**Product**
A battery-electric multirotor drone that carries a parcel in a detachable box to village collection points.

**Who needs it and why**
Rural delivery depots. Vans spend hours on the last few kilometres of poor road. A crew at the depot loads and launches. Nobody handles the aircraft at the far end.

**Volume**
- 40 aircraft a year, each with one box.

**Load and flight**
- Carries 5 kg normally and 10 kg at most, box included.
- Parcels up to 250 × 320 × 125 mm.
- Hovers for 12 minutes with 5 kg, on no more than 2.8 kW.
- Flies 5 km out with 5 kg and back without the box, at 15 m/s.
- Take-off mass under 25 kg, the limit of our operating class.
- One stopped motor must not bring it down, at any load.

**Size**
- At most 2.0 m wide over the turning rotors, and 650 mm high on the ground.

**Ground handling**
- Picks up a loaded box that stands 10 mm out of place in any horizontal direction, or 4 mm low.
- Leaves the box at the destination by itself. Loss of power must not drop it in flight.
- Battery changed without tools. Depot chargers serve 44.4 V lithium packs.
- Plugging in the battery must not make the rotors live.

**Environment**
- Light rain, 0 to 40 °C.
- Laden landings at 1 m/s descent with 0.5 m/s of sideways drift, without damage.

**Our shop and suppliers**
We have milling, turning, sheet metal, tube work, welding, plastic printing and moulding, plastics fabrication, casting, electronics assembly and painting, in house or nearby. Motors, propellers, batteries, radios and standard hardware come from catalogues.

## Design

**What the mass limit leaves**

The first mass budget is 12.7 kg, ready to fly with an empty 1 kg box. Aluminium plates, a nylon shell and the wiring bring my estimate to 14.6 kg, so I size with that. With the box counted in the load, take-off is 13.6 + 5 = 18.6 kg normally and 23.6 kg at most, or 232 N.

**Six rotors on three arms**

Four single rotors are lightest, but one stopped motor brings them down. Six rotors on six arms fit within 2 m, but after a failure the opposite rotor must idle and yaw control is lost. They also need twice the arms, clamps and looms. I put one rotor above and one below each of three arms, so that a failed rotor's partner holds up its own corner. The price is about 15% of the thrust. The wide gaps between arms leave the nose free for the battery and the right flank for the buttons.

The front motors stand 1,250 mm apart. With 560 mm propellers the width is 1,810 mm.

**What a 1.3 N m motor can turn**

At its peak of 2.3 N m and 5,700 rpm a motor gives 1,370 W. If two thirds becomes ideal rotor power, a 560 mm disc lifts about 79 N. Six give 79 × 6 × 0.85 = 403 N, 1.7 times the heaviest weight.

Hover with 10 kg needs 232 / 6 / 0.85 = 45 N a rotor, or 2.3 × 45 / 79 = 1.3 N m. That is the motor's continuous rating. The width would allow a 750 mm propeller, which hovers on less power, but torque per newton grows with diameter. It would ask 1.75 N m and a heavier motor.

With 5 kg, the same sum and 90% electrical efficiency give 2.8 kW. A 12-cell, 16 Ah pack holds 710 Wh. Using 80% of it gives 12 minutes.

**Arms that bend and twist**

Each arm is a bought carbon tube, 32 × 29 mm. Both rotors at peak lift 134 N, 618 mm beyond the outer root clamp. That is 83 N m on 1,047 mm³, or 79 MPa. At 70 GPa the rear arm moves about 4.3 mm where it leaves the tail, so its opening gives 6 mm above and below.

The tube stays undrilled. Aluminium sleeves bonded into its ends take the clamps' squeeze and the 3 mm pins that set the motors upright. The motor head should twist at about 26 Hz, against 55 Hz for the rotors in unladen hover. This needs a test.

The speed controllers sit inside the motor pylons, on aluminium saddles against a 1.5 mm wall in the rotor wash. Supply and signal wires run inside the tubes.

**A frame between arms, battery and load**

Two 2 mm plates in 7075 hold the split root clamps. Two trussed side plates in 5052 carry the deck, release rails and leg beams. A crossed brace behind the battery keeps them square when one foot lands first. I estimate 150 MPa in the struts for the specified drifting landing with 5° of bank, against a typical yield of 193 but only 160 guaranteed. The struts must be worked out with their screw holes, and widened if need be.

The pack slides in through the nose. Loading from above would mean lifting off the avionics. It drops behind two 6 mm toes and is strapped down.

**Letting go of the box**

Sliding pins would need the box aligned to a pin's clearance. I use four hooks on two shafts, which catch two 5 mm bars on the box. The bar hangs plumb under the shaft, so the load does not turn the hook. One servo works both shafts. When closed, its horn lies 4° past dead centre on a stop, so the linkage stays locked without power.

Funnelled forks catch the bars 15 mm off sideways, and flared stops catch their ends 13 mm off lengthways. The hook's toe passes 62.0 mm below the shaft and a seated bar's underside is at 56.5 mm, so it gets under a box 5.5 mm low. Lifting 10 kg that way takes an estimated 2 N m of the servo's 3.2.

**Legs round a standing box**

The box stands on the ground with the aircraft, so on level ground the hooks open and shut unloaded. Open skids would let the crew slide it in, but the first foot down would take the side load alone. I tie the feet into a closed tube frame. The crew must then lift 13.6 kg over the box, which the depots have yet to agree to.

The legs are leaf springs, 25 × 4 mm in 7075-T6, bent to a 20 mm inside radius. I estimate 244 MPa at 1 m/s against a yield of 500. Foam sleeves give 5.5 mm before the frame's hard parts touch, and the box can ride 10 mm up in its forks.

**Making forty a year**

Forty sets do not repay moulds. The shell is sintered nylon, 1.5 mm thick, in a front and a tail length of 372 mm each, bonded over 7 mm laps. Lengthwise slots at its leg-beam screws allow for print scatter and heat. Corner fittings and box guides are printed too.

Plates are laser-cut, and bent where they need flanges. Clamps, hooks and levers are milled from one outline, with cross holes drilled in jigs. Pylons and sleeves are turned. Undercarriage tubes are sawn and riveted. The box is folded from 2 and 2.5 mm polypropylene.

Motors, controllers, propellers, battery, servo, radios and sensors are bought.

**Power that stays off**

Two plugs share the pack's 63 A in normal hover and 90 A with 10 kg. A latched switch in the controllers' return starts off each time the pack is plugged in. Arming charges the controllers' capacitors before it closes, and the rotors then still wait for a radio command. Each controller has its own 25 A fuse.

**Building and servicing it**

The release is built first, then joined with deck and leg beams between the side plates. Servo, power board and lower plate follow. Each arm comes complete from the bench and is clamped as soon as it is laid in. Then come the upper plate with avionics, lower shell, legs, tube frame, upper shell and hatch. Propellers go on last. Six screws open the hatch over the flight board. Changing an arm means removing the upper shell and plate.

**Check against the brief**

- Load of 10 kg: hover torque sits at the motor's continuous rating, 1.3 N m, with only short peaks above it left for control. The bigger motors asked for below must give a margin. To be tested for heat.
- Parcel: met. The clear way in is 281 × 355 × 143 mm, for 250 × 320 × 125.
- 12 minutes and 2.8 kW: not shown. At 20 °C I get 2.8 kW and 12.2 minutes, without margin for the guessed efficiencies. At 40 °C the thinner air asks 2.8 × √(313 / 293) = 2.9 kW, and 568 Wh last 11.8 minutes. Missed there, so the larger propellers that a stopped motor calls for must win this back too. To be tested at 40 °C, and at 0 °C, where a cold pack gives less.
- Route: at hover power, 259 Wh out and 162 Wh back, of 568 usable. Cruise to be tested.
- Take-off mass: 23.6 kg of 25 by estimate, too close to call before the larger drives are chosen. To be weighed.
- Stopped motor: to be tested with 5 kg, where the partner must lift 61 N of its 79, above its continuous torque and drawing about 23 A through a 25 A fuse, so the aircraft must land soon. With 10 kg it needs 77 N, which leaves no control. Missed at 10 kg. Before release, motors and propellers must grow, within the 750 mm that the width allows, until one rotor holds a third of the full weight with thrust left for control, on controllers and fuses that carry its current. The arms must then be worked out again, as larger rotors turn slower, nearer to the 26 Hz twist, and so must the blades' gap under the tail and the take-off mass, with 1.4 kg left. None of these changes is in the model yet, which still has the 560 mm propellers and the motors, controllers and arms chosen for them.
- Size: met, 1,810 mm wide of 2,000 and 572 mm high of 650.
- Box pick-up: met by geometry, 13 mm lengthways and 15 mm sideways for 10, and 5.5 mm low for 4. Lifting a low 10 kg box is to be tested.
- Leaving the box: met on level ground, where the toes swing out 5.5 mm below the unloaded bars, to be tested on rough ground. Holding it without power: met, with the horn past dead centre.
- Battery: met. Plugs, strap and a magnet-held door need no tools, and the pack is 44.4 V.
- Rotors dead at plug-in: met, as the switch in the controllers' return starts off.
- Landing: to be tested. To stop 13.6 kg from 1 m/s within the 10 mm that the box can ride up, each foot would have to push with 340 N. The legs are softer than that, so the guides will press on the box. That force must be worked out, and legs or forks changed if the box can't bear it. At 1 m/s of drift I expect metal round a few frame screws to yield.
- Rain and temperature: to be tested. The pod sheds rain from above, but its belly slots are open. If spray reaches the boards, they must be coated.

design.py (build123d, millimetres) builds the pieces and their assembly, and ends with product, the parts list, where each made piece names the folder of its shop programs. Its other words: bodies: what moves as one, the first standing still; joins: how the copies of a body hold; joints: a tree, each at 0 in the pose drawn; after: joints that move first; holds_by: the pair that keeps a setting, or hand, or load; lifted: off the floor for this move; flexible: thin and springy; stops: copies that meet at the end of a range; loops: pins that close a linkage; springs: their two ends; order: each copy with the way it comes from, and how far; show: about six seconds of the product at work; comes_out: pulls right out; flexes: a piece that bends as the hinge; carries: the load of its use; yearly: how many are made in a year; spec: the ratings, loads, sizes and flows of such a product; drives: what moves each axis; tools: tool points with their payload; balances: it walks, flies, swims or balances; harnesses: wires and cables with their ends, holds and runs, cut to length. Part 1 of 3:

FILE: design.py
"""Three-arm coaxial parcel drone (Y6) with a hook release and a cargo box. x to the right, y aft, z up."""
import functools
import math
from bisect import bisect
from itertools import accumulate

from build123d import *


SIDES = (1, -1)
UP, DOWN, AFT, FORE = (0, 0, 1), (0, 0, -1), (0, 1, 0), (0, -1, 0)
ON_BASE = (Align.CENTER, Align.CENTER, Align.MIN)
HANGING = (Align.CENTER, Align.CENTER, Align.MAX)
M3_CLEAR, M4_CLEAR, M5_CLEAR = 3.4, 4.5, 5.5
CLINCH_HOLE, INSERT_HOLE = 4.2, 4
SUNK_HEAD, SUNK_BY = 6.72, 0.3  # ISO 10642 M3
LEAD_IN = 0.3

# Arms
ARM_Z, REACH = 425, 722
ARMS = {"left": 210, "right": 330, "rear": 90}
ARM_D, ARM_WALL = 32, 1.5
ARM_ROOT, ARM_OVERRUN = 36, 27  # the arm's ends, from the centre and past the motor axis
ROOT_COLLAR, ROOT_SPIGOT, TIP_SPIGOT, TIP_RECESS = 15, 55, 30, 49  # the sleeves in the tube's ends
SLEEVE_BORE, SLEEVE_RECESS_D, GLUE_PLAY = 26.5, 29.5, 0.2
ARM_WINDOW = 24  # passes the controllers' plugs
SEAL_D, SEAL_WALL, SEAL_LENGTH, SEAL_R, SEAL_MITRE, SEAL_ROLL = 38, 3.25, 12, 140, 26, 35  # where the front arms enter the pod
TAIL_PLAY, TAIL_FLEX = 1, 6  # room beside the rear arm where it leaves the pod, and above and below for its bending
DOWEL_D, DOWEL_LENGTH = 3, 6  # ISO 8752 spring pins in H12 holes of clamp and sleeve; they set the motor axes upright
GROMMET_T, GROMMET_BORE, GROMMET_SLIT = 5, 10, 0.3
CLAMP_RADII, CLAMP_W, CLAMP_T, CLAMP_BOLTS, CLAMP_EAR = (44, 98), 62, 12, 53, 10
CLAMP_BACK, CLAMP_SCREWS, CLAMP_THREAD = 40, 31, 7  # the face that is screwed to a centre plate
CLAMP_H, CLAMP_GAP = 20, 0.4  # a half's back and its split face, from the tube's axis

# Arm tips, heights from the arm's axis
BLOCK, BLOCK_CORNER, BLOCK_EDGE = 62, 6, 1
BLOCK_BOLTS, BLOCK_SEAT, BLOCK_COUNTERBORE, BLOCK_THREAD = 49, 15.5, 8, 12
BLOCK_BORE, BLOCK_DOWEL, BLOCK_END_PLAY = 43, 26, 0.5
PYLON_D, PYLON_TOP, PYLON_HEAD_D, PYLON_HEAD_T, PYLON_CONE = 44, 80, 60, 3, 6
PYLON_BORE, PYLON_SPIGOT, PYLON_RELIEF = 41, 2.5, 12
VENT_D, VENT_CIRCLE, VENT_ANGLES = 4.5, 36, (90, 180, 270)  # under the motor's cooling slots
PYLON_FLANGE_D, PYLON_FLANGE_T = 58, 4.5
PYLON_BOLTS, PYLON_SEAT, PYLON_COUNTERBORE = 51, 14.5, 6
LEAD_ANGLE, LEAD_Z, LEAD_WINDOW = -45, 56, (22, 12, 4.5)  # where the phase leads are plugged into the pylon
MOTOR_D, MOTOR_H, MOTOR_BASE_D, MOTOR_BASE_T = 62, 40, 54, 6
MOTOR_BOLTS, MOTOR_SHAFT, STATOR_D, STATOR_BORE = 30, 8, 54, 20
MOTOR_BEARING_D, MOTOR_BEARING_W, MOTOR_BEARING_Z = 16, 5, (2.5, 25)  # 688
ESC_L, ESC_W, ESC_T, ESC_X, ESC_Z, ESC_BOLTS = 41, 28, 11, -14.5, 31, 24
PHASE_SOCKET_X, SUPPLY_SOCKET_X, SUPPLY_SOCKET_Z = 14, 1.5, 35  # mouths of its MR60, and of its XT60 and JST GH
PHASE_PLUG, PHASE_NOSE, PHASE_PLUG_IN, PHASE_PLUG_OUT, PHASE_GRIP = (19, 8), (17, 6), 8, 14, 0.04  # MR60
SADDLE_W, SADDLE_L = 26, 36
PROP_D, PROP_HUB_D, PROP_HUB_T, PROP_BOLTS, PROP_PILOT = 560, 28, 8, 18, 4
CAP_D, CAP_T = 26, 3
# radius, chord, blade angle, thickness
BLADE = [(11.5, 14, 0, 6), (24, 19, 9, 6), (45, 33, 20, 5.5), (70, 47, 21, 5), (100, 52, 17, 4.5), (140, 49, 13, 3.8),
         (180, 43, 10, 3.2), (220, 35, 8, 2.6), (255, 26, 7, 2), (272, 19, 6.5, 1.5), (PROP_D / 2, 9, 6, 1)]
BLADE_ANGLES = {"left upper": 105, "left lower": 89, "right upper": 27, "right lower": 15, "rear upper": 129, "rear lower": 72}

# Pod. Rows: y, belly, roof; half widths at belly, chine, waist, shoulder and roof; the chine's rise, the shoulder's drop
POD_ROWS = [
    (-247, 244, 262, 72, 77, 78, 77, 72, 5, 5),
    (-228, 226, 293, 76, 90, 91, 90, 76, 14, 28),
    (-198, 220, 342, 83, 102, 104, 103, 82, 22, 48),
    (-168, 220, 391, 90, 110, 113, 110, 91, 24, 48),
    (-152, 220, 414, 94, 114, 117, 113, 96, 24, 46),
    (-125, 220, 432, 99, 120, 123, 118, 101, 24, 38),
    (-70, 220, 454, 107, 130, 133, 126, 106, 25, 32),
    (10, 220, 473, 112, 136, 140, 133, 111, 26, 30),
    (100, 220, 480, 108, 133, 138, 131, 109, 28, 30),
    (225, 255, 474, 82, 106, 113, 105, 79, 28, 32),
    (340, 331, 463, 46, 66, 71, 66, 44, 22, 24),
    (420, 382, 457, 22, 36, 39, 36, 22, 15, 14),
    (497, 398, 453, 18, 27, 29, 27, 18, 10, 10)]
NOSE_Y, NOSE_Z, NOSE_SLOPE = -247, 262, 58.5
WALL, LAP_GAP, LAP = 1.5, 0.3, 7
JOINT_Y = 125  # each shell is two bonded prints
BROW_Y, BROW_Z, SEAM_KNEE_Y, LIP_Y = -162, 385, -100, (-40, 340)  # the seam between the shells
DOORWAY_W, SILL_Y = 157, -218
DOOR_SIDE_VIEW = [(-262, 320), (-203, 286), (-133, 388), (-165, 442), (-262, 442)]
DOOR_T = 3
MAGNET_D, MAGNET_T, MAGNET_X, MAGNET_Y, MAGNET_Z, MAGNET_BOSS = 8, 3, 60, -154, 402, 10.6  # the door's catch
PANE_FROM, PANE_TO, PANE_W_LOW, PANE_W_HIGH, PANE_T, PANE_LIFT = 53, 166, 148, 180, 1, 1.7  # up the nose's slope
PLATE_UP, PLATE_W, PLATE_H, PLATE_SINK = 26, 130, 28, 0.5  # the blank name plate
HATCH_Y, HATCH_HALF_W, HATCH_HALF_L, HATCH_FULL, HATCH_RIM, HATCH_CROWN = 34, 86, 116, 2.5, 4.5, 13
HATCHWAY_W, HATCHWAY_L, HATCHWAY_Y = 108, 172, 26
HATCH_SCREWS = [(0, -73), (70, -18), (-70, -18), (73, 78), (-73, 78), (0, 141)]
HATCH_DIMPLE, COAMING_T, MAST_PATCH_D = (0, -55), 2, 60
AERIAL_X, AERIAL_Y, AERIAL_Z, AERIAL_H, PAD_T = 14, -35, 481, 80, 4
MAST_PAD_D, MAST_PAD_T, MAST_STUD, MAST_FLATS = 20, 7, 12, 12
MAST_X, MAST_Y, MAST_Z, MAST_D, MAST_WALL, MAST_LENGTH, MAST_SEAT, MAST_FOOT_H = 26, 35, 494, 5, 1, 66, 2, 12
PUCK_D, PUCK_T = 52, 9
COVER_W, COVER_L, COVER_Y, COVER_SCREWS, COVER_OPENING = 126, 102, 12, (112, 60), (96, 84)  # under the release
TAIL_SCREWS, BOSS_D, BOSS_BORE, BOSS_FLOOR = [(30, 362), (23, 465)], 11, 8.2, 3
SHELL_HOLE, SHELL_SLOT = 4, 4  # screw holes are wide, and drawn out lengthwise for the prints' scatter and their growth with heat
LEG_NOTCH = 21  # how far the front legs' openings rise above them

# Undercarriage
MIDDLE_Y, SKID_Z = 10, 18
LEGS = {"front": (MIDDLE_Y - 215, 232), "rear": (MIDDLE_Y + 215, 280)}  # y, and the height of the leg's top
LEG_W, LEG_T, LEG_X, LEG_FOOT_Z, LEG_KNEE_Z, LEG_HIP_X, LEG_END_X, LEG_BEND = 25, 4, 273, 7, 82, 104, 38, 22
LEG_BOLTS_X = (46, 62)
SKID_D, SKID_WALL, RAIL_X = 20, 1, 184
PLUG_FLANGE, PLUG_LENGTH = 2, 12
CROSS_HALF = LEG_X - LEG_T / 2 - PLUG_FLANGE
FOOT_D, FOOT_WALL, FOOT_LENGTH = 2 * SKID_Z, 8.5, 56
FOOT_STROKE = 5.5  # how far the foam gives before anything hard meets the ground
GUARD_D, GUARD_RISE, GUARD_OUT, GUARD_BEND = 25, 60, 23, 28
CORNER_D, CORNER_SLEEVE, CORNER_SOCKET, CORNER_ELBOW = 30, (-17, 27), (13, 48), (30, 52)
CORNER_RIVETS, CORNER_FLAT, PRINT_PLAY = (20, 32, 42), 13, 0.4  # rivets along sleeve, socket and elbow
RIVET_D, RIVET_HOLE, RIVET_GRIP = 3.2, 3.3, 4

# Centre frame
PLATE_T, FRAME_X = 2, 72
LOWER_PLATE_Z, UPPER_PLATE_Z = ARM_Z - CLAMP_H - PLATE_T, ARM_Z + CLAMP_H
TOP_Z = UPPER_PLATE_Z + PLATE_T
WIRE_WELL, BUNDLE_PITCH, BUNDLE_TIE_Y = 54, 12, 82
POST_X, POST_Y, FLANGE_SCREW_Y, POST_H = 62, (10, 100), (-45, 55), 10
FLANGE_W, FLANGE_Y = 20, (-55, 111)
SIDE_OUTLINE = [(FLANGE_Y[0], 396), (-142, 311), (-216, 250), (-216, 234.5), (-188, 234.5), (-66, 229), (88, 229), (208, 282.5), (237, 282.5), (237, 311), (FLANGE_Y[1], 396)]
SIDE_WINDOWS = [[(-182, 245), (-62, 239), (-62, 291), (-116, 291)], [(-42, 237), (62, 237), (62, 291), (-42, 291)],
                [(82, 238), (200, 291), (82, 291)], [(-131, 308), (2, 308), (-53, 383)],
                [(-39, 384), (15, 308), (40, 308), (94, 384)], [(53, 308), (222, 308), (108, 385)]]
BEAM_W, BEAM_H, BEAM_END_BOLTS, BEAM_END_THREAD, BEAM_SHELL_X, BEAM_HOLE, BEAM_HOLE_PITCH = 20, 10, 12, 9, 32, 8, 17
DECK_Z, DECK_T, DECK_FLANGE, DECK_Y = 309, 1.5, 17, (-142, 210)
DECK_SCREW_Y, DECK_SCREW_Z = (-127, -50, 60, 190), 299
DECK_WINDOWS = [(76, -130, -58), (76, -46, -4), (76, 52, 72), (100, 88, 196), (64, 214, 264)]  # width, from, to
TONGUE_W, TONGUE_Y = 92, 298
BRACE_Y, BRACE_T, BRACE_ROOT, BRACE_TAB_W, BRACE_TAB_L = 89.5, 1.5, 4, 14, 16  # the cross brace behind the battery
BRACE_SCREW_X, BRACE_SCREW_Y, BRACE_SCREW_Z = 59, 98, 388
LEAD_X, LEAD_TIE_Y = 42, (-122, -30, 58)

# Supply and avionics
BATTERY_W, BATTERY_L, BATTERY_H, BATTERY_Y, BATTERY_SOCKET_Z = 132, 215, 70, -30, 26
RUNNER_T, RUNNER_W, RUNNER_X, RUNNER_Y, RUNNER_SCREW_Y = 4, 10, 58, (-152, 76), (-130, 45)
TOE_H, TOE_PLAY, BATTERY_TILT = 6, 2, 1.7
STRAP_Y, STRAP_W, STRAP_T = -100, 20, 1.5
KEEPER_W, KEEPER_Y, KEEPER_Z, KEEPER_PLAY, KEEPER_SPOTS = 14, (30, 88), (364, 396), 1.5, [(52, 390), (80, 390)]
POWER_W, POWER_L, POWER_T, POWER_Y, POWER_HOLES = 124, 120, 2, 167, (114, 74)
POWER_ARM_PITCH, POWER_SOCKET_Y, INLET_Y, INLET_PITCH, INLET_HOLE = 40, -10, -49, 10, 3.6
FLIGHT_W, FLIGHT_T, FLIGHT_Y, FLIGHT_HOLES, DAMPER = 70, 1.6, 52, 45, 8
RADIO_W, RADIO_L, RADIO_H, RADIO_X, RADIO_Y, RADIO_BOLTS = 22, 44, 11, 50, 50, 32
FINDER_X, FINDER_Y, FINDER_BOLTS = -16, 284, 36
SWITCH_D, PANEL_X, PANEL_Y, PANEL_Z, PANEL_T, PANEL_PITCH = 12, 139, 47, 348, 5, 27  # three buttons on the right flank, midway between two rotors

# Cargo release
SHAFT_X, SHAFT_Z, SHAFT_D, SHAFT_PLAY, CROSS_PIN = 62, 260, 6, 0.04, 2
RAIL_OFFSET, RAIL_T, RAIL_Z, RAIL_CHORD, RAIL_SCREW_Z = 62, 6, (229, 270), 11, (236, 250)
RAIL_Y = (MIDDLE_Y - RAIL_OFFSET, MIDDLE_Y + RAIL_OFFSET)
BUSH_D, BUSH_FLANGE_D, BUSH_FLANGE_T, BUSH_PRESS, BUSH_BORE = 9, 13, 3, 0.08, 6.1  # pressed in, the bore closes to 6
HOOK_T, HOOK_DROP, HOOK_SWING, HUB_D = 6, 54, 60, 14
BAR_Z = SHAFT_Z - HOOK_DROP
HOOK_THROAT, HOOK_SETBACK, HOOK_HEEL, HOOK_TOE, HOOK_RAMP, HOOK_CAM_R = 3, 2, 9, 4, 18, 60
HOOK_ROOM = SHAFT_X + HOOK_TOE + HOOK_RAMP + 1  # belly and guides are put on past the toes
HOOK_OFFSET = RAIL_OFFSET + RAIL_T / 2 + BUSH_FLANGE_T + 0.2 + HOOK_T / 2
SHAFT_LENGTH = 152
LEVER_ARM, LEVER_TAIL, EYE_D, CRANK, PAST_CENTRE, SERVO_SWING = 18, 14, 9, 14, 4, 103
LEVER_OUT = math.sin(math.radians(HOOK_SWING / 2))
LEVER_DOWN = math.cos(math.radians(HOOK_SWING / 2))
SERVO_Y, SERVO_Z = 20, SHAFT_Z - LEVER_ARM * LEVER_DOWN
SERVO_L, SERVO_W, SERVO_AXIS, SERVO_EARS, SERVO_EAR_T, SERVO_BOLTS = 40.4, 20, 10.1, 54.5, 2.5, (49.5, 10)  # standard servo
SERVO_UP, SERVO_DOWN, SPLINE_D, SPLINE_TOP, HORN_FACE, HORN_T = 10, 26.7, 5.9, 15.4, 16.6, 4.5
SERVO_MIDDLE = SERVO_L / 2 - SERVO_AXIS
LINK_Y, LINK_T, LINK_PIN, LINK_SHOULDER = SERVO_Y - HORN_FACE, 3, 4, 4
LINK_LENGTH = math.hypot(SHAFT_X + LEVER_ARM * LEVER_OUT - CRANK * math.cos(math.radians(PAST_CENTRE)), CRANK * math.sin(math.radians(PAST_CENTRE)))
SPRING_D, SPRING_WIRE, SPRING_FREE, SPRING_COILS = 5.5, 0.6, 85, 125
SPRING_FITTED = 2 * (SHAFT_X - LEVER_TAIL * LEVER_OUT) - LINK_PIN
HANGER_T, HANGER_BOTTOM, HANGER_W, HANGER_FLANGE, HANGER_SCREW_X, HANGER_SCREW_Y = 2, 224.5, 56, 19, 18, SERVO_Y + 11.5
STOP_X, STOP_LENGTH, STOP_BOLTS, STOP_THREAD = 21, 16, 12, 7
STOP_Z = SERVO_Z - CRANK * math.sin(math.radians(PAST_CENTRE)) - (EYE_D + BEAM_H) / 2
SENSOR_D, SENSOR_LENGTH, HOOK_SENSOR_OUT, BOX_SENSOR_OUT = 8, 30, 16, 8  # the hook sensor stands 0.7 behind the locked left link
HOOK_SENSOR_X, HOOK_SENSOR_Z, BOX_SENSOR_X, BOX_SENSOR_Y = -24, SERVO_Z + 3, 31, SERVO_Y + 13
GUIDE_Z, GUIDE_T, GUIDE_FOOT, GUIDE_SCREW_X, GUIDE_BRIDGE, GUIDE_PLAY = 219, 8, 7, (22, 36), 14, 0.5
GUIDE_STOP_T, GUIDE_STOP_FLARE, GUIDE_STOP_ARM = 6, 13, 12  # the stops for the bars' ends, and the arms that carry them round the hooks
GUIDE_CATCH, BOX_FLOAT = 15, 10  # how far aside the forks find the box, and how far it rides up in them when the legs give

# Cargo box
BOX_W, BOX_L, BOX_H, BOX_T = 290, 380, 180, 2  # it stands on the ground with the aircraft, so the hooks shut and open without load
FLOOR_T, BOX_FLAP, BOX_DOOR_IN, HINGE_T, HINGE_LEAF, HINGE_BEND = 2.5, 25, 8, 0.5, 15, 1.5
LATCH_UP, LATCH_HEAD, LATCH_BOLTS, LATCH_PLATE, LATCH_SEAT, LATCH_NECK = 15, (17, 8), 28, 1, 3, 5.3  # the door's turn button
BAR_D, BAR_SPAN, BAR_BEND, BAR_LEG, BAR_THREAD = 5, 170, 8, 37, 17
DOUBLER_L, DOUBLER_W, DOUBLER_H, DOUBLER_T, DOUBLER_GAUGE = 280, 20, 10, 1.5, 11


# ---------------------------------------------------------------- shared features

def aim(at, way):
    """The place at a point whose z axis points along way."""
    return Plane(at, z_dir=way).location


def rod(d, start, end):
    way = Vector(end) - Vector(start)
    return Solid.make_cylinder(d / 2, way.length, Plane(start, z_dir=way))


def upright(d, x, y, z0, z1):
    return rod(d, (x, y, z0), (x, y, z1))


def oblong(d, x, y, z0, z1):
    """An upright that is drawn out along y."""
    with BuildPart() as post:
        with BuildSketch(Plane((x, y, z0))):
            SlotCenterToCenter(SHELL_SLOT, d, rotation=90)
        extrude(amount=z1 - z0)
    return post.solid()


def brick(x=(-200, 200), y=(-300, 550), z=(150, 550)):
    (x0, x1), (y0, y1), (z0, z1) = sorted(x), sorted(y), sorted(z)
    return Solid.make_box(x1 - x0, y1 - y0, z1 - z0, Plane((x0, y0, z0)))


def outline(points, radius=0):
    """A polygon's face, looking up, with rounded corners."""
    turn = sum(a[0] * b[1] - a[1] * b[0] for a, b in zip(points, points[1:] + points[:1]))
    face = Face(Wire.make_polygon(points if turn > 0 else points[::-1]))
    return face.fillet_2d(radius, face.vertices()) if radius else face


def mirrored(half):
    return half + [(-x, y) for x, y in half[::-1]]


def bent_section(points, thickness, radius=None):
    """The section of a strip that is bent along these mid-line points; inside radius one thickness unless given."""
    radius = radius or thickness
    line = [Vector(p) for p in points]
    ways = [(b - a).normalized() for a, b in zip(line, line[1:])]
    pairs = list(zip(ways[:1] + ways, ways + ways[-1:]))
    flanks = [[p + Vector(-(u + v).Y, (u + v).X) * (side * thickness / 2 / (1 + u.dot(v))) for p, (u, v) in zip(line, pairs)] for side in (-1, 1)]
    face = Face(Wire.make_polygon(flanks[0] + flanks[1][::-1]))
    for side, flank in zip((-1, 1), flanks):
        for corner, (u, v) in list(zip(flank, pairs))[1:-1]:
            inside = u.cross(v).Z * side > 0
            face = face.fillet_2d(radius if inside else radius + thickness, [face.vertices().sort_by_distance(corner)[0]])
    return face


def turned(profile):
    """A round piece from its half section (radius, height)."""
    with BuildPart() as piece:
        with BuildSketch(Plane.XZ):
            add(outline(profile))
        revolve(axis=Axis.Z)
    return piece.part


def tube(d, wall, start, end, holes=()):
    """A tube along x, with holes (x, diameter, through both walls) from above."""
    with BuildPart() as piece:
        with BuildSketch(Plane.YZ.offset(start)):
            Circle(d / 2)
            Circle(d / 2 - wall, mode=Mode.SUBTRACT)
        extrude(amount=end - start)
        for x, size, both in holes:
            add(upright(size, x, 0, -d * both, d), mode=Mode.SUBTRACT)
    return piece.part


# ---------------------------------------------------------------- the pod's skin

@functools.cache
def pod_stations(count=36):
    """Rows at even steps, on curves that pass through POD_ROWS and never overshoot them."""
    rows = POD_ROWS
    steps = [math.dist(a[:3], b[:3]) for a, b in zip(rows, rows[1:])]
    run = [0, *accumulate(steps)]
    rates = [[(v - u) / h for u, v in zip(a, b)] for a, b, h in zip(rows, rows[1:], steps)]
    slopes = [rates[0], *([2 * p * q / (p + q) if p * q > 0 else 0 for p, q in zip(a, b)] for a, b in zip(rates, rates[1:])), rates[-1]]
    stations = []
    for i in range(count):
        s = i * run[-1] / (count - 1)
        k = min(bisect(run, s), len(steps)) - 1
        t, h = (s - run[k]) / steps[k], steps[k]
        stations.append([(1 + 2 * t) * (1 - t) ** 2 * a + t * (1 - t) ** 2 * h * p + t * t * (3 - 2 * t) * b + t * t * (t - 1) * h * q
                         for a, b, p, q in zip(rows[k], rows[k + 1], slopes[k], slopes[k + 1])])
    return stations


def roof_height(y):
    rows = pod_stations(200)
    k = bisect([row[0] for row in rows], y)
    a, b = rows[k - 1], rows[k]
    return a[2] + (b[2] - a[2]) * (y - a[0]) / (b[0] - a[0])


def pod_corners(row):
    y, belly, roof, at_belly, at_chine, at_waist, at_shoulder, at_roof, rise, drop = row
    half = [(at_belly, belly), (at_chine, belly + rise), (at_waist, (belly + rise + roof - drop) / 2), (at_shoulder, roof - drop), (at_roof, roof)]
    return [Vector(x, y, z) for x, z in mirrored(half)]


@functools.cache
def pod(inset=0.0, blend=16):
    """The pod as one solid, inset from its skin: flat roof and belly, blended chamfers, full flanks."""
    rings = [pod_corners(row) for row in pod_stations()]
    sections = []
    for k, ring in enumerate(rings):
        drift = [(b - a) / (b.Y - a.Y) for a, b in zip(rings[max(k - 1, 0)], rings[min(k + 1, len(rings) - 1)])]
        ring = [p + d * inset * ((k == 0) - (k == len(rings) - 1)) for p, d in zip(ring, drift)]
        ways = [(b - a).normalized() for a, b in zip(ring, ring[1:] + ring[:1])]
        corners, poles = [], []
        for i, p in enumerate(ring):
            n0, n1 = (Vector(-w.Z, 0, w.X) for w in (ways[i - 1], ways[i]))
            d0, d1 = (inset * math.hypot(1, n.dot(drift[i])) for n in (n0, n1))
            c, waist = n0.dot(n1), i % 5 == 2
            corners.append(p + ((n0 * d0 + n1 * d1) / 2 if waist else (n0 * (d0 - c * d1) + n1 * (d1 - c * d0)) / (1 - c * c)))
        for i, p in enumerate(corners):
            before, after = ((corners[j] - p) * min(0.42, blend / (ring[j] - ring[i]).length) for j in (i - 1, (i + 1) % len(ring)))
            poles += [p] if i % 5 == 2 else [p + before, p, p + after]
        keel = (corners[0] + corners[-1]) / 2
        spans = len(poles) - 1
        sections.append(Wire([Edge.make_bspline([keel, *poles, keel], [0] * 3 + list(range(spans + 1)) + [spans] * 3, 3)]))
    return Solid.make_loft(sections)


NOSE = Plane((0, NOSE_Y, NOSE_Z), x_dir=(1, 0, 0), z_dir=(0, -math.sin(math.radians(NOSE_SLOPE)), math.cos(math.radians(NOSE_SLOPE))))
ARM_PLACES = [Location((0, 0, ARM_Z), (0, 0, angle)) for angle in ARMS.values()]
HATCH_SEATS = [(x, y, round(roof_height(y)) - 3) for x, y in HATCH_SCREWS]
DOOR_SEATS = [(side * MAGNET_X, MAGNET_Y, MAGNET_Z) for side in SIDES]
BUTTONS = [(PANEL_X, PANEL_Y + k * PANEL_PITCH, PANEL_Z) for k in (-1, 0, 1)]  # load, arm, stop
COVER_SPOTS = [(s * COVER_SCREWS[0] / 2, COVER_Y + t * COVER_SCREWS[1] / 2) for s in SIDES for t in SIDES]
BELLY_Z = min(row[1] for row in POD_ROWS)
POSTS = [(side * POST_X, y) for side in SIDES for y in POST_Y]
TAIL_SPOTS = [(side * x, y) for x, y in TAIL_SCREWS for side in SIDES]


def above_seam():
    side_view = outline([(BROW_Y, BROW_Z), (SEAM_KNEE_Y, ARM_Z), (550, ARM_Z), (550, 550), (BROW_Y, 550)])
    return Solid.extrude(Plane.YZ.offset(-200) * side_view, (400, 0, 0))


def arm_holes():
    with BuildSketch(Plane.XZ.offset(-CLAMP_RADII[1])) as slot:
        with Locations((0, ARM_Z)):
            SlotOverall(ARM_D + 2 * TAIL_FLEX, ARM_D + 2 * TAIL_PLAY, rotation=90)
    front = [place * rod(SEAL_D - 1.5, (CLAMP_RADII[1], 0, 0), (REACH, 0, 0)) for place in ARM_PLACES[:2]]
    return front + [Solid.extrude(slot.sketch.face(), (0, REACH, 0))]


def skin(region, lap=None, root=None):
    """The pod's wall within a region, with a lap that grows from its root and slips inside the next piece."""
    piece = pod() & region
    if lap is None:
        return piece - pod(WALL)
    piece += pod(WALL + LAP_GAP) & lap
    return piece - (pod(WALL) - root) - pod(2 * WALL + LAP_GAP)


def make_lower_shell():
    leg_y, leg_z = LEGS["front"]
    beam_z = leg_z + LEG_T / 2
    laps = brick(y=(LIP_Y[0], JOINT_Y - LAP - 2), z=(ARM_Z, ARM_Z + LAP)) + brick(y=(JOINT_Y, JOINT_Y + LAP), z=(150, ARM_Z - 1))
    roots = brick(y=(JOINT_Y - LAP, 550)) + brick(y=(LIP_Y[0] - 1, 300), z=(ARM_Z - LAP, 550))
    wall = skin(brick(y=(-300, JOINT_Y)) - above_seam(), laps, roots)
    with BuildPart() as shell:
        add(wall)
        add(brick((-DOORWAY_W / 2, DOORWAY_W / 2), (SILL_Y, BROW_Y + 5), (280, 550)), mode=Mode.SUBTRACT)
        add(arm_holes()[:2], mode=Mode.SUBTRACT)
        with BuildSketch(NOSE.offset(-PLATE_SINK)):
            with Locations((0, PLATE_UP)):
                RectangleRounded(PLATE_W + 1, PLATE_H + 1, 3.5)
        extrude(amount=3, mode=Mode.SUBTRACT)
        # bosses under the leg beam and the release rails, seats for the box guides
        add([oblong(BOSS_D, s * BEAM_SHELL_X, leg_y, GUIDE_Z, beam_z) for s in SIDES])
        add([brick((s * 16, s * 44), (y - GUIDE_T / 2, y + GUIDE_T / 2), (GUIDE_Z, GUIDE_Z + 3.5)) for s in SIDES for y in RAIL_Y])
        add([upright(GUIDE_T - 1, s * x, y, GUIDE_Z + 3, RAIL_Z[0]) for s in SIDES for x in GUIDE_SCREW_X for y in RAIL_Y])
        add([upright(BOSS_D, x, y, BELLY_Z + WALL / 2, BELLY_Z + 6) for x, y in COVER_SPOTS])
        with BuildSketch(Plane.XY.offset(BELLY_Z)):
            with Locations((0, COVER_Y)):
                RectangleRounded(*COVER_OPENING, 8)
        extrude(amount=5, both=True, mode=Mode.SUBTRACT)
        with BuildSketch(Plane.YZ.offset(PANEL_X)):  # a flat seat for the buttons
            with Locations((PANEL_Y, PANEL_Z)):
                SlotCenterToCenter(2 * PANEL_PITCH, 2 * SWITCH_D)
        extrude(amount=-PANEL_T)
        add([rod(SWITCH_D + PRINT_PLAY, (x - 2 * PANEL_T, y, z), (x + 1, y, z)) for x, y, z in BUTTONS], mode=Mode.SUBTRACT)
        holes = [upright(SHELL_HOLE, s * x, y, 210, 240) for s in SIDES for x in GUIDE_SCREW_X for y in RAIL_Y]
        holes += [upright(INSERT_HOLE, x, y, 210, 230) for x, y in COVER_SPOTS]
        for s in SIDES:
            hook_y = MIDDLE_Y + s * HOOK_OFFSET
            holes += [brick((-HOOK_ROOM, HOOK_ROOM), (hook_y - 4.5, hook_y + 4.5), (210, 230))]
            holes += [brick((s * 82, s * 130), (leg_y - LEG_W / 2 - 1, leg_y + LEG_W / 2 + 1), (leg_z - 6, leg_z + LEG_NOTCH))]
            holes += [brick((s * SHAFT_X - GUIDE_BRIDGE - 1, s * SHAFT_X + GUIDE_BRIDGE + 1), (y - GUIDE_T / 2 - 1, y + GUIDE_T / 2 + 1), (210, 230)) for y in RAIL_Y]
            holes += [oblong(BOSS_BORE, s * BEAM_SHELL_X, leg_y, 210, beam_z - BOSS_FLOOR) + oblong(SHELL_HOLE, s * BEAM_SHELL_X, leg_y, 215, 240)]
            holes += [upright(10, s * x, leg_y, 210, 230) for x in LEG_BOLTS_X]
        add(holes, mode=Mode.SUBTRACT)
    return shell.part


def make_lower_tail():
    leg_y, leg_z = LEGS["rear"]
    beam_z = leg_z + LEG_T / 2
    lip = brick(y=(JOINT_Y + LAP + 3, LIP_Y[1]), z=(ARM_Z, ARM_Z + LAP))
    root = brick(y=(JOINT_Y + LAP + 2, LIP_Y[1] + 1), z=(ARM_Z - LAP, 550))
    wall = skin(brick(y=(JOINT_Y, 550), z=(150, ARM_Z)), lip, root)
    bosses = [(s * BEAM_SHELL_X, leg_y, beam_z) for s in SIDES] + [(x, y, ARM_Z) for x, y in TAIL_SPOTS]
    with BuildPart() as shell:
        add(wall)
        add([oblong(BOSS_D, x, y, 200, z) & pod(WALL / 2) for x, y, z in bosses])
        holes = [oblong(BOSS_BORE, x, y, 200, z - BOSS_FLOOR) + oblong(SHELL_HOLE, x, y, 210, z + 1) for x, y, z in bosses]
        holes += [upright(10, s * x, leg_y, 200, leg_z) for s in SIDES for x in LEG_BOLTS_X]
        holes += [brick((s * 80, s * 130), (leg_y - LEG_W / 2 - 1, leg_y + LEG_W / 2 + 1), (leg_z - 8, leg_z + 4)) for s in SIDES]
        add(holes + arm_holes()[2:], mode=Mode.SUBTRACT)
        with BuildSketch(Plane.XY.offset(DECK_Z + 10)):  # for the rangefinder
            with Locations((FINDER_X, FINDER_Y)):
                SlotOverall(30, 17)
        extrude(amount=-60, mode=Mode.SUBTRACT)
    return shell.part


def with_insert_bosses(wall, seats, depth):
    """Bosses under the roof, each with a level seat and a hole for an insert."""
    with BuildPart() as shell:
        add(wall)
        add([upright(BOSS_D + 1.5, x, y, z - depth, z + 12) & pod(WALL / 2) for x, y, z in seats])
        add([upright(9.6, x, y, z, z + 20) for x, y, z in seats], mode=Mode.SUBTRACT)
        add([upright(8.4, x, y, z - depth + 1, z) for x, y, z in seats])
        add([upright(INSERT_HOLE, x, y, z - depth - 1, z + 1) for x, y, z in seats], mode=Mode.SUBTRACT)
    return shell.part


def make_upper_shell():
    wall = skin(brick(y=(-300, JOINT_Y)) & above_seam(), brick(y=(JOINT_Y, JOINT_Y + LAP), z=(ARM_Z + 1, 550)), brick(y=(JOINT_Y - LAP, 550)))
    wall = with_insert_bosses(wall, HATCH_SEATS[:-1], 5.5)
    post_top = TOP_Z + POST_H
    half_w, half_l = HATCHWAY_W / 2 + COAMING_T, HATCHWAY_L / 2 + COAMING_T
    plan = outline(mirrored([(half_w, HATCHWAY_Y - half_l), (half_w, HATCHWAY_Y + half_l)]), 25 + COAMING_T)
    coaming = (pod(-LAP_GAP - DOOR_T) & Solid.extrude(Pos(0, 0, ARM_Z) * plan, (0, 0, 100))) - pod(WALL / 2)  # turns rain off the hatchway
    with BuildPart() as shell:
        add(wall)
        add(coaming)
        with BuildSketch(Plane.XY.offset(ARM_Z)):
            with Locations((0, HATCHWAY_Y)):
                RectangleRounded(HATCHWAY_W, HATCHWAY_L, 25)
        extrude(amount=100, mode=Mode.SUBTRACT)
        add([upright(BOSS_D, x, y, post_top, 550) & pod(WALL / 2) for x, y in POSTS])
        add([upright(MAGNET_BOSS + 3.4, x, y, z - MAGNET_T - 1, 550) & pod(WALL / 2) for x, y, z in DOOR_SEATS])
        holes = [upright(BOSS_BORE, x, y, post_top + BOSS_FLOOR, 550) + upright(SHELL_HOLE, x, y, TOP_Z, 540) for x, y in POSTS]
        holes += [upright(MAGNET_BOSS + 2 * LAP_GAP, x, y, z, 550) + upright(MAGNET_D + GLUE_PLAY, x, y, z - MAGNET_T, z + 1) for x, y, z in DOOR_SEATS]
        add(holes + arm_holes()[:2], mode=Mode.SUBTRACT)
    return shell.part


def make_upper_tail():
    wall = skin(brick(y=(JOINT_Y, 550), z=(ARM_Z, 550)))
    wall = with_insert_bosses(wall, HATCH_SEATS[-1:], 5.5)
    with BuildPart() as shell:
        add(wall)
        add([upright(9, x, y, ARM_Z, 550) & pod(WALL / 2) for x, y in TAIL_SPOTS])
        add([upright(INSERT_HOLE, x, y, ARM_Z - 1, ARM_Z + 8) for x, y in TAIL_SPOTS] + arm_holes()[2:], mode=Mode.SUBTRACT)
    return shell.part


def pane_outline(grow=0.0):
    return outline(mirrored([(PANE_W_LOW / 2 + grow, PANE_FROM - grow), (PANE_W_HIGH / 2 + grow, PANE_TO + grow)]), 5)


def make_nose_door():
    reach = Solid.extrude(Plane.YZ.offset(-150) * outline(DOOR_SIDE_VIEW, 10), (300, 0, 0))
    frame = (pod(-LAP_GAP - DOOR_T) & reach) - pod(-LAP_GAP)
    with BuildPart() as door:
        add(frame)
        for s in SIDES:  # tabs that drop behind the sill
            with BuildSketch(Plane.YZ.offset(s * 40)):
                add(outline([(SILL_Y + 1.5, 296), (SILL_Y + 4, 296), (SILL_Y + 4, 318), (SILL_Y + LAP_GAP, 312), (SILL_Y + LAP_GAP, 300)]))
            extrude(amount=12, both=True)
        with BuildSketch(NOSE.offset(PANE_LIFT)):
            add(pane_outline(0.4))
        extrude(amount=5, mode=Mode.SUBTRACT)
        with BuildSketch(NOSE):
            add(pane_outline(-11))
        extrude(amount=4, both=True, mode=Mode.SUBTRACT)
        for x, y, z in DOOR_SEATS:  # pegs that drop into the brow, where magnets keep them
            add(upright(MAGNET_BOSS, x, y, z, 550) & pod(-LAP_GAP - DOOR_T / 2) & reach)
            add(upright(MAGNET_D + GLUE_PLAY, x, y, z - 1, z + MAGNET_T), mode=Mode.SUBTRACT)
    return door.part


def make_nose_pane():
    with BuildPart() as pane:
        with BuildSketch():
            add(pane_outline())
        extrude(amount=PANE_T)
    return pane.part


def make_name_plate():
    with BuildPart() as plate:
        with BuildSketch():
            RectangleRounded(PLATE_W, PLATE_H, 3)
        extrude(amount=PANE_T)
    return plate.part


def make_belly_cover():
    with BuildPart() as cover:
        with BuildSketch():
            with Locations((0, COVER_Y)):
                RectangleRounded(COVER_W, COVER_L, 8)
            with Locations(*COVER_SPOTS):
                Circle(M3_CLEAR / 2, mode=Mode.SUBTRACT)
            with Locations((BOX_SENSOR_X, BOX_SENSOR_Y)):
                Circle(SENSOR_D + 1, mode=Mode.SUBTRACT)
        extrude(amount=PANE_T)
    return cover.part


def dome(drop):
    """What lies under the hatch's crown, lowered by drop."""
    sections, wide = [], 1.05
    for k in range(-6, 7):
        along = wide * k / 6
        x, y = wide * HATCH_HALF_W, HATCH_Y + along * HATCH_HALF_L
        top = roof_height(y) + HATCH_RIM + HATCH_CROWN * (1 - along ** 2) - drop
        sag = HATCH_CROWN * wide ** 2
        crown = Edge.make_bezier((-x, y, top - sag), (0, y, top + sag), (x, y, top - sag))
        sections.append(Wire([crown, *Wire.make_polygon([crown @ 1, (x, y, ARM_Z), (-x, y, ARM_Z), crown @ 0], close=False).edges()]))
    return Solid.make_loft(sections)


def hatch_plan(inset):
    turns = [k * math.pi / 16 for k in range(32)]
    reach = [(abs(math.cos(t)) ** HATCH_FULL + abs(math.sin(t)) ** HATCH_FULL) ** (-1 / HATCH_FULL) for t in turns]
    rim = Edge.make_spline([((HATCH_HALF_W - inset) * r * math.cos(t), HATCH_Y + (HATCH_HALF_L - inset) * r * math.sin(t), ARM_Z + 10)
                            for t, r in zip(turns, reach)], periodic=True)
    return Solid.extrude(Face(Wire([rim])), (0, 0, 100))


def make_roof_hatch():
    cover = (dome(0) & hatch_plan(0)) - (dome(1.6) & hatch_plan(8)) - pod(-LAP_GAP)
    aerials, key = [(s * AERIAL_X, AERIAL_Y, AERIAL_Z) for s in SIDES], (MAST_FLATS + GLUE_PLAY) / 2
    with BuildPart() as hatch:
        add(cover)
        add([upright(9, x, y, z, z + 18) & dome(0.8) for x, y, z in HATCH_SEATS])
        add((upright(MAST_PATCH_D, MAST_X, MAST_Y, TOP_Z, 550) & dome(0.8)) - dome(PAD_T))  # spreads a knock on the mast
        add(upright(MAST_PAD_D, MAST_X, MAST_Y, MAST_Z - MAST_PAD_T, MAST_Z + 2))
        add([upright(14, x, y, z - PAD_T - 4, z) for x, y, z in aerials])
        holes = [upright(6.5, x, y, z + 4, z + 20) + upright(M3_CLEAR, x, y, z - 1, z + 10) for x, y, z in HATCH_SEATS]
        holes += [upright(11, x, y, z - 15, z - PAD_T) + upright(6.8, x, y, z - 10, z + 5) for x, y, z in aerials]
        # a groove takes the flats of the mast's foot, and keeps the compass pointing ahead
        holes += [upright(8.3, MAST_X, MAST_Y, TOP_Z, 550), brick((MAST_X - key, MAST_X + key), (MAST_Y - 11, MAST_Y + 11), (MAST_Z, 550))]
        add(holes + [upright(4, *HATCH_DIMPLE, TOP_Z, 550) - dome(0.6)], mode=Mode.SUBTRACT)
    return hatch.part


MAST_FOOT = [(2, -MAST_STUD), (3.4, -MAST_STUD), (4, 0.6 - MAST_STUD), (4, -2), (3.3, -2), (3.3, 0), (7, 0), (7, 2.5), (4.5, 6), (4.5, MAST_FOOT_H - 0.5), (4, MAST_FOOT_H),
             (MAST_D / 2 + 0.05, MAST_FOOT_H), (MAST_D / 2 + 0.05, MAST_SEAT), (2, MAST_SEAT - 0.3)]  # M8 x 1 below the flange


def make_mast_foot():
    with BuildPart() as foot:
        add(turned(MAST_FOOT))
        Box(MAST_FLATS, MAST_PAD_D, 2 * (MAST_STUD + MAST_FOOT_H), mode=Mode.INTERSECT)
    return foot.part


def make_mast():
    return tube(MAST_D, MAST_WALL, 0, MAST_LENGTH)


# ---------------------------------------------------------------- arms

TIP_COLLAR = BLOCK / 2 + ARM_OVERRUN
ARM_LENGTH = REACH - BLOCK / 2 - ARM_ROOT - ROOT_COLLAR
# collar, spigot, depth of the recess, and cross holes (from the collar's end, diameter)
ROOT_SLEEVE = ROOT_COLLAR, ROOT_SPIGOT, GROMMET_T, [(CLAMP_RADII[0] - ARM_ROOT, DOWEL_D)]
TIP_SLEEVE = TIP_COLLAR, TIP_SPIGOT, TIP_RECESS, [(ARM_OVERRUN + BLOCK_DOWEL, DOWEL_D), (ARM_OVERRUN, ARM_WINDOW)]
SLEEVE_R = (ARM_D - GLUE_PLAY) / 2 - ARM_WALL


def make_arm_tube():
    """Bought carbon tube, undrilled. The motor head twists on it at about 26 Hz, half the rotors' lowest speed in flight."""
    return tube(ARM_D, ARM_WALL, 0, ARM_LENGTH)


def sleeve(collar, spigot, recess, holes):
    """Bonded into the tube's end, on a jig that puts the pin holes of both ends in line; it takes the clamps' squeeze."""
    end = collar + spigot
    with BuildPart() as piece:
        add(turned([(SLEEVE_RECESS_D / 2, 0), (ARM_D / 2, 0), (ARM_D / 2, collar), (SLEEVE_R, collar), (SLEEVE_R, end - LEAD_IN), (SLEEVE_R - LEAD_IN, end),
                    (SLEEVE_BORE / 2, end), (SLEEVE_BORE / 2, recess), (SLEEVE_RECESS_D / 2, recess)]))
        add([rod(d, (-ARM_D, 0, z), (ARM_D, 0, z)) for z, d in holes], mode=Mode.SUBTRACT)
    return piece.part


def make_root_sleeve():
    return sleeve(*ROOT_SLEEVE)


def make_tip_sleeve():
    return sleeve(*TIP_SLEEVE)


def make_arm_seal():
    """A foam ring between arm and pod, cut to the slant of the skin."""
    slant = Vector(1, 0, 0).rotate(Axis.Z, -SEAL_MITRE)
    with BuildPart() as seal:
        add(tube(SEAL_D, SEAL_WALL, -SEAL_D, SEAL_D))
        for s in SIDES:
            split(bisect_by=Plane((s * SEAL_LENGTH / 2, 0, 0), z_dir=slant * -s))
    return seal.part


def make_arm_grommet():
    """Slit, so that it is put round the finished loom and then pushed into the root sleeve."""
    with BuildPart() as grommet:
        with BuildSketch():
            Circle(SLEEVE_RECESS_D / 2 + 0.25)
            Circle(GROMMET_BORE / 2, mode=Mode.SUBTRACT)
            Rectangle(ARM_D, GROMMET_SLIT, align=(Align.MIN, Align.CENTER), mode=Mode.SUBTRACT)
        extrude(amount=GROMMET_T)
    return grommet.part


def clamp_outline():
    ear, back = CLAMP_W / 2, CLAMP_BACK / 2
    with BuildSketch() as half:
        add(outline(mirrored([(ear, CLAMP_GAP), (ear, CLAMP_EAR), (back, CLAMP_EAR), (back, CLAMP_H)])))
        fillet(half.vertices().sort_by_distance((0, 0))[:2], 3)
        Circle(ARM_D / 2, mode=Mode.SUBTRACT)
        fillet(half.vertices().sort_by_distance((0, 0))[:2], 0.5)
    return half.face()


CLAMP_TAPS = [(s * CLAMP_SCREWS / 2, CLAMP_H, 0) for s in SIDES]


def clamp_half(ear_hole):
    """The tube runs along z. Two bolts through the ears clamp it, whether or not the plates are on."""
    with BuildPart() as clamp:
        extrude(clamp_outline(), amount=CLAMP_T / 2, both=True)
        with BuildSketch(Plane.XZ):
            with GridLocations(CLAMP_BOLTS, 0, 2, 1):
                Circle(ear_hole / 2)
        extrude(amount=-CLAMP_H, mode=Mode.SUBTRACT)
        add([tapped(4, 3.3, CLAMP_THREAD, at, FORE) for at in CLAMP_TAPS], mode=Mode.SUBTRACT)
    return clamp.part


def make_root_clamp():
    with BuildPart() as clamp:
        add(clamp_half(4))
        add(rod(DOWEL_D, (0, 0, 0), (0, CLAMP_H, 0)), mode=Mode.SUBTRACT)
    return clamp.part


def make_root_cap():
    return clamp_half(M4_CLEAR)


def make_tip_block():
    """Half the block: two bolts go down through it, and the other half's two come up into it."""
    with BuildPart() as block:
        with BuildSketch(Plane.XY.offset(CLAMP_GAP)):
            RectangleRounded(BLOCK, BLOCK, BLOCK_CORNER)
            Circle(BLOCK_BORE / 2, mode=Mode.SUBTRACT)
        extrude(amount=CLAMP_H - CLAMP_GAP)
        chamfer(block.faces().sort_by(Axis.Z)[-1].outer_wire().edges(), BLOCK_EDGE)
        chamfer(block.faces().sort_by(Axis.Z)[-1].inner_wires()[0].edges(), LEAD_IN)
        add(rod(ARM_D, (-BLOCK, 0, 0), (ARM_OVERRUN + BLOCK_END_PLAY, 0, 0)), mode=Mode.SUBTRACT)
        with Locations((-BLOCK_DOWEL, 0, CLAMP_H)):
            Hole(DOWEL_D / 2)
        with Locations(*[(s * BLOCK_BOLTS / 2, BLOCK_BOLTS / 2, CLAMP_H) for s in SIDES]):
            CounterBoreHole(M4_CLEAR / 2, BLOCK_COUNTERBORE / 2, CLAMP_H - BLOCK_SEAT)
        with Locations(*[(s * BLOCK_BOLTS / 2, -BLOCK_BOLTS / 2, CLAMP_GAP) for s in SIDES]):
            Cylinder(2, BLOCK_THREAD, align=ON_BASE, mode=Mode.SUBTRACT)
            Cylinder(3.3 / 2, CLAMP_H, align=ON_BASE, mode=Mode.SUBTRACT)
        with PolarLocations(PYLON_BOLTS / 2, 4, 45):
            Cylinder(PYLON_COUNTERBORE / 2, PYLON_SEAT, align=ON_BASE, mode=Mode.SUBTRACT)
            Cylinder(M3_CLEAR / 2, CLAMP_H, align=ON_BASE, mode=Mode.SUBTRACT)
    return block.part


PYLON_FOOT, PYLON_CEILING, PYLON_FLANGE_TOP = CLAMP_H - PYLON_SPIGOT, PYLON_TOP - PYLON_HEAD_T, CLAMP_H + PYLON_FLANGE_T
SPIGOT_R = (BLOCK_BORE - 0.06) / 2
VENTS = [Vector(VENT_CIRCLE / 2, 0, PYLON_TOP).rotate(Axis.Z, angle) for angle in VENT_ANGLES]
ESC_MIDDLE = ESC_Z + ESC_L / 2
ESC_SCREW_Z = [ESC_MIDDLE + s * ESC_BOLTS / 2 for s in SIDES]


def lead_window():
    with BuildSketch(Plane.YZ.offset(PYLON_D / 2)) as window:
        with Locations((0, LEAD_Z)):
            RectangleRounded(*LEAD_WINDOW)
    return window.sketch.face()


def make_pylon():
    with BuildPart() as pylon:
        with BuildSketch(Plane.XZ):
            add(outline([(PYLON_BORE / 2, PYLON_FOOT), (SPIGOT_R - LEAD_IN, PYLON_FOOT), (SPIGOT_R, PYLON_FOOT + LEAD_IN), (SPIGOT_R, CLAMP_H),
                         (PYLON_FLANGE_D / 2, CLAMP_H), (PYLON_FLANGE_D / 2, PYLON_FLANGE_TOP), (PYLON_D / 2, PYLON_FLANGE_TOP),
                         (PYLON_D / 2, PYLON_CEILING - PYLON_CONE), (PYLON_HEAD_D / 2, PYLON_CEILING), (PYLON_HEAD_D / 2, PYLON_TOP),
                         (PYLON_RELIEF / 2, PYLON_TOP), (PYLON_RELIEF / 2, PYLON_CEILING), (PYLON_BORE / 2, PYLON_CEILING)]))
        revolve(axis=Axis.Z)
        with Locations((0, 0, CLAMP_H)), PolarLocations(PYLON_BOLTS / 2, 4):
            Cylinder(1.5, PYLON_FLANGE_T, align=ON_BASE, mode=Mode.SUBTRACT)
        with Locations((0, 0, PYLON_TOP)), PolarLocations(MOTOR_BOLTS / 2, 4, 45):
            Hole(M4_CLEAR / 2, PYLON_HEAD_T)
        with Locations(*VENTS):
            Hole(VENT_D / 2, PYLON_HEAD_T)
        extrude(lead_window(), amount=-PYLON_D / 2, mode=Mode.SUBTRACT)
        add([rod(M3_CLEAR, (0, 0, z), (-PYLON_D, 0, z)) for z in ESC_SCREW_Z], mode=Mode.SUBTRACT)
    return pylon.part


def saddle_outline():
    with BuildSketch() as saddle:
        Circle(PYLON_BORE / 2)
        with Locations((0, -ESC_X)):
            Rectangle(SADDLE_W, PYLON_BORE, align=(Align.CENTER, Align.MIN), mode=Mode.INTERSECT)
    return saddle.face()


def make_controller_bracket():
    """A solid saddle, bonded to the speed controller's heat plate and bedded in thermal paste on the pylon's wall,
    which stands in the rotors' wash."""
    with BuildPart() as saddle:
        extrude(saddle_outline(), amount=SADDLE_L / 2, both=True)
        add([rod(M3_CLEAR, (0, 0, z - ESC_MIDDLE), (0, PYLON_D, z - ESC_MIDDLE)) for z in ESC_SCREW_Z], mode=Mode.SUBTRACT)
    return saddle.part


def make_propeller_cap():
    with BuildPart() as cap:
        with BuildSketch():
            Circle(CAP_D / 2)
            Circle(M4_CLEAR / 2, mode=Mode.SUBTRACT)
            with PolarLocations(PROP_BOLTS / 2, 4):
                Circle(M3_CLEAR / 2, mode=Mode.SUBTRACT)
        extrude(amount=CAP_T)
    return cap.part


# ---------------------------------------------------------------- centre frame

CLAMP_BOLT_SPOTS, CLAMP_SCREW_SPOTS = ([(place * Pos(r, s * pitch / 2)).position for place in ARM_PLACES for r in CLAMP_RADII for s in SIDES]
                                       for pitch in (CLAMP_BOLTS, CLAMP_SCREWS))
RUNNER_SPOTS = [(s * RUNNER_X, y) for s in SIDES for y in RUNNER_SCREW_Y]
FLIGHT_SPOTS = [(s * FLIGHT_HOLES / 2, FLIGHT_Y + t * FLIGHT_HOLES / 2) for s in SIDES for t in SIDES]
POWER_SPOTS = [(s * POWER_HOLES[0] / 2, POWER_Y + t * POWER_HOLES[1] / 2) for s in SIDES for t in SIDES]
RADIO_SPOTS = [(s * RADIO_X, RADIO_Y + t * RADIO_BOLTS / 2) for s in SIDES for t in SIDES]
FLANGE_SPOTS = [(s * POST_X, y) for s in SIDES for y in FLANGE_SCREW_Y]
FINDER_SPOTS = [(FINDER_X + s * FINDER_BOLTS / 2, FINDER_Y) for s in SIDES]

def make_centre_plate():
    ears = [(ARM_PLACES[1] * Pos(CLAMP_RADII[1] + CLAMP_T / 2 + 1, -s * (CLAMP_W / 2 - 2))).position for s in SIDES]
    edge = FRAME_X + PLATE_T
    with BuildPart() as plate:
        with BuildSketch():
            add(outline(mirrored([(36, -54), *[(p.X, p.Y) for p in ears], (edge, 5), (edge, FLANGE_Y[1])]), 5))
            Circle(WIRE_WELL / 2, mode=Mode.SUBTRACT)
            with Locations(*[(p.X, p.Y) for p in CLAMP_SCREW_SPOTS]):
                Circle(M4_CLEAR / 2, mode=Mode.SUBTRACT)
            with Locations(*POSTS, *FLANGE_SPOTS, *FLIGHT_SPOTS, *RADIO_SPOTS):
                Circle(M3_CLEAR / 2, mode=Mode.SUBTRACT)
            with Locations((0, BUNDLE_TIE_Y)), GridLocations(BUNDLE_PITCH, 0, 4, 1):  # bridges for cable ties
                SlotOverall(9, 4, rotation=90, mode=Mode.SUBTRACT)
            with Locations((0, 62)):
                RectangleRounded(34, 18, 5, mode=Mode.SUBTRACT)
            for s in SIDES:
                with Locations((s * 43, 89)):
                    RectangleRounded(26, 32, 5, mode=Mode.SUBTRACT)
                with Locations((s * 44, RADIO_Y), (s * 44, 17)):
                    RectangleRounded(22, 20, 5, mode=Mode.SUBTRACT)
        extrude(amount=PLATE_T)
    return plate.part


BEAM_END_SPOTS = [(y + s * BEAM_END_BOLTS / 2, z + (LEG_T + BEAM_H) / 2) for y, z in LEGS.values() for s in SIDES]
RAIL_END_SPOTS = [(y, z) for y in RAIL_Y for z in RAIL_SCREW_Z]
DECK_SPOTS = [(y, DECK_SCREW_Z) for y in DECK_SCREW_Y]
BRACE_TOP_SPOTS, BRACE_FOOT_SPOTS = [(BRACE_SCREW_Y, BRACE_SCREW_Z)], [(s * BRACE_SCREW_X, BRACE_SCREW_Y) for s in SIDES]


def make_right_side_plate():
    x, z = FRAME_X + PLATE_T / 2, LOWER_PLATE_Z - PLATE_T / 2
    with BuildPart() as plate:
        with BuildSketch(Plane.YZ.offset(FRAME_X)) as web:
            add(outline(SIDE_OUTLINE))
            fillet(web.vertices().sort_by(Axis.Y)[:-2], 4)
            add([outline(window, 4) for window in SIDE_WINDOWS], mode=Mode.SUBTRACT)
            with Locations(*BEAM_END_SPOTS):
                Circle(M4_CLEAR / 2, mode=Mode.SUBTRACT)
            with Locations(*RAIL_END_SPOTS, *DECK_SPOTS, *KEEPER_SPOTS, *BRACE_TOP_SPOTS):
                Circle(M3_CLEAR / 2, mode=Mode.SUBTRACT)
        extrude(amount=PLATE_T)
        with BuildSketch(Plane.XZ.offset(-FLANGE_Y[1])):
            add(bent_section([(x, SIDE_OUTLINE[0][1]), (x, z), (FRAME_X + PLATE_T - FLANGE_W, z)], PLATE_T))
        extrude(amount=FLANGE_Y[1] - FLANGE_Y[0])
        with Locations(*[(POST_X, y, LOWER_PLATE_Z) for y in POST_Y + FLANGE_SCREW_Y]):
            Hole(CLINCH_HOLE / 2, PLATE_T)
    return plate.part


def make_left_side_plate():
    with BuildPart() as plate:
        add(make_right_side_plate())
        mirror(about=Plane.YZ, mode=Mode.REPLACE)
    return plate.part


def make_deck():
    x, z = FRAME_X - DECK_T / 2, -DECK_T / 2
    with BuildPart() as deck:
        with BuildSketch(Plane.XZ.offset(-DECK_Y[1])):
            add(bent_section([(-x, -DECK_FLANGE), (-x, z), (x, z), (x, -DECK_FLANGE)], DECK_T))
        extrude(amount=DECK_Y[1] - DECK_Y[0])
        with BuildSketch():
            add(outline(mirrored([(TONGUE_W / 2, DECK_Y[1] - 10), (TONGUE_W / 2, TONGUE_Y)]), 6))
        extrude(amount=-DECK_T)
        with BuildSketch():
            add([outline(mirrored([(w / 2, y0), (w / 2, y1)]), 6) for w, y0, y1 in DECK_WINDOWS])
            for s in SIDES:
                with Locations((s * (BATTERY_W / 2 + 10), STRAP_Y)):
                    Rectangle(20, STRAP_W + 4)
                with Locations(*[(s * (LEAD_X + 6), y) for y in LEAD_TIE_Y]):
                    SlotOverall(9, 4, rotation=90)
                with Locations((s * HANGER_SCREW_X, HANGER_SCREW_Y)):
                    Circle(M3_CLEAR / 2)
            with Locations(*POWER_SPOTS, *FINDER_SPOTS, *RUNNER_SPOTS, *BRACE_FOOT_SPOTS):
                Circle(M3_CLEAR / 2)
            with Locations((FINDER_X, FINDER_Y)):
                SlotOverall(27, 13)
        extrude(amount=-DECK_FLANGE, mode=Mode.SUBTRACT)
        add([rod(CLINCH_HOLE, (-FRAME_X, y, z - DECK_Z), (FRAME_X, y, z - DECK_Z)) for y, z in DECK_SPOTS], mode=Mode.SUBTRACT)
    return deck.part


def make_cross_brace():
    """Two crossed diagonals from the deck to the tops of the side plates keep the frame square in a landing with drift or bank."""
    t, half = BRACE_T, BRACE_TAB_W / 2
    y, end, edge, low = BRACE_Y + t / 2, BRACE_Y + BRACE_TAB_L, FRAME_X - BRACE_ROOT, DECK_Z + BRACE_ROOT
    with BuildPart() as brace:
        with BuildSketch(Plane.XZ.offset(-BRACE_Y)) as web:
            add(outline([(-BRACE_SCREW_X - half, low + BRACE_ROOT), (-BRACE_SCREW_X - half, low), (-BRACE_SCREW_X + half, low),
                         (edge, BRACE_SCREW_Z - half), (edge, BRACE_SCREW_Z + half)]))
            mirror(about=Plane.YZ)
            fillet(web.vertices().filter_by_position(Axis.X, -edge / 2, edge / 2), 4)
        extrude(amount=t, dir=AFT)
        for s in SIDES:
            with BuildSketch(Plane.XY.offset(BRACE_SCREW_Z)):
                add(bent_section([(s * edge, y), (s * (FRAME_X - t / 2), y), (s * (FRAME_X - t / 2), end)], t))
            with BuildSketch(Plane.YZ.offset(s * BRACE_SCREW_X)):
                add(bent_section([(y, low), (y, DECK_Z + t / 2), (end, DECK_Z + t / 2)], t))
        extrude(amount=half, both=True)
        with Locations(*flanks(BRACE_TOP_SPOTS, FRAME_X), *level(BRACE_FOOT_SPOTS, DECK_Z + t)):
            Hole(CLINCH_HOLE / 2, t)
    return brace.part


def tapped(d, core, depth, at, way):
    """A blind tapped hole with its drilled lead and point."""
    end = depth + d * 0.75
    return aim(at, way) * turned([(0, 0), (d / 2, 0), (d / 2, depth), (core / 2, depth), (core / 2, end), (0, end + 0.3 * core)])


def make_leg_beam():
    ends = [tapped(4, 3.3, BEAM_END_THREAD, (s * FRAME_X, t * BEAM_END_BOLTS / 2, 0), (-s, 0, 0)) for s in SIDES for t in SIDES]
    with BuildPart() as beam:
        with BuildSketch():
            Rectangle(2 * FRAME_X, BEAM_W)
            with GridLocations(BEAM_HOLE_PITCH, 0, 3, 1):
                Circle(BEAM_HOLE / 2, mode=Mode.SUBTRACT)
            with Locations(*[(s * x, 0) for s in SIDES for x in LEG_BOLTS_X]):
                Circle(2, mode=Mode.SUBTRACT)
            with GridLocations(2 * BEAM_SHELL_X, 0, 2, 1):
                Circle(1.5, mode=Mode.SUBTRACT)
        extrude(amount=BEAM_H / 2, both=True)
        add(ends, mode=Mode.SUBTRACT)
    return beam.part


def make_battery_runner():
    """The pack slides in over the toe and drops behind it, where the strap keeps it down."""
    (front, rear), toe, top = RUNNER_Y, BATTERY_Y - BATTERY_L / 2 - TOE_PLAY, RUNNER_T + TOE_H
    with BuildPart() as runner:
        with BuildSketch(Plane.YZ):
            add(outline([(front, 0), (rear, 0), (rear, RUNNER_T), (toe, RUNNER_T), (toe, top), (toe - 5, top), (front, RUNNER_T - 1)]))
        extrude(amount=RUNNER_W / 2, both=True)
        with Locations(*[(0, y, RUNNER_T) for y in RUNNER_SCREW_Y]):
            CounterSinkHole(M3_CLEAR / 2, SUNK_HEAD / 2 + SUNK_BY, counter_sink_angle=90)
    return runner.part


def make_battery_keeper():
    """The pack slides in under its ramp and against its heel."""
    (front, rear), (low, high) = KEEPER_Y, KEEPER_Z
    end, over = BATTERY_Y + BATTERY_L / 2, DECK_Z + RUNNER_T + BATTERY_H + KEEPER_PLAY
    with BuildPart() as keeper:
        with BuildSketch(Plane.YZ):
            add(outline([(front, high), (front, over + 7), (front + 14, over), (end, over), (end, low), (rear - 4, low), (rear, over), (rear, high)], 1.5))
            with Locations(*KEEPER_SPOTS):
                Circle(INSERT_HOLE / 2, mode=Mode.SUBTRACT)
        extrude(amount=KEEPER_W / 2, both=True)
    return keeper.part


def board(width, length, thickness, holes):
    with BuildPart() as bare:
        with BuildSketch():
            RectangleRounded(width, length, 3)
            with GridLocations(*holes, 2, 2):
                Circle(1.6, mode=Mode.SUBTRACT)
        extrude(amount=thickness)
    return bare.part


def make_power_board():
    with BuildPart() as bare:
        add(board(POWER_W, POWER_L, POWER_T, POWER_HOLES))
        with Locations(*[(s * LEAD_X, INLET_Y) for s in SIDES]), GridLocations(INLET_PITCH, 0, 2, 1):
            Hole(INLET_HOLE / 2)
    return bare.part


def make_flight_board():
    return board(FLIGHT_W, FLIGHT_W, FLIGHT_T, (FLIGHT_HOLES, FLIGHT_HOLES))
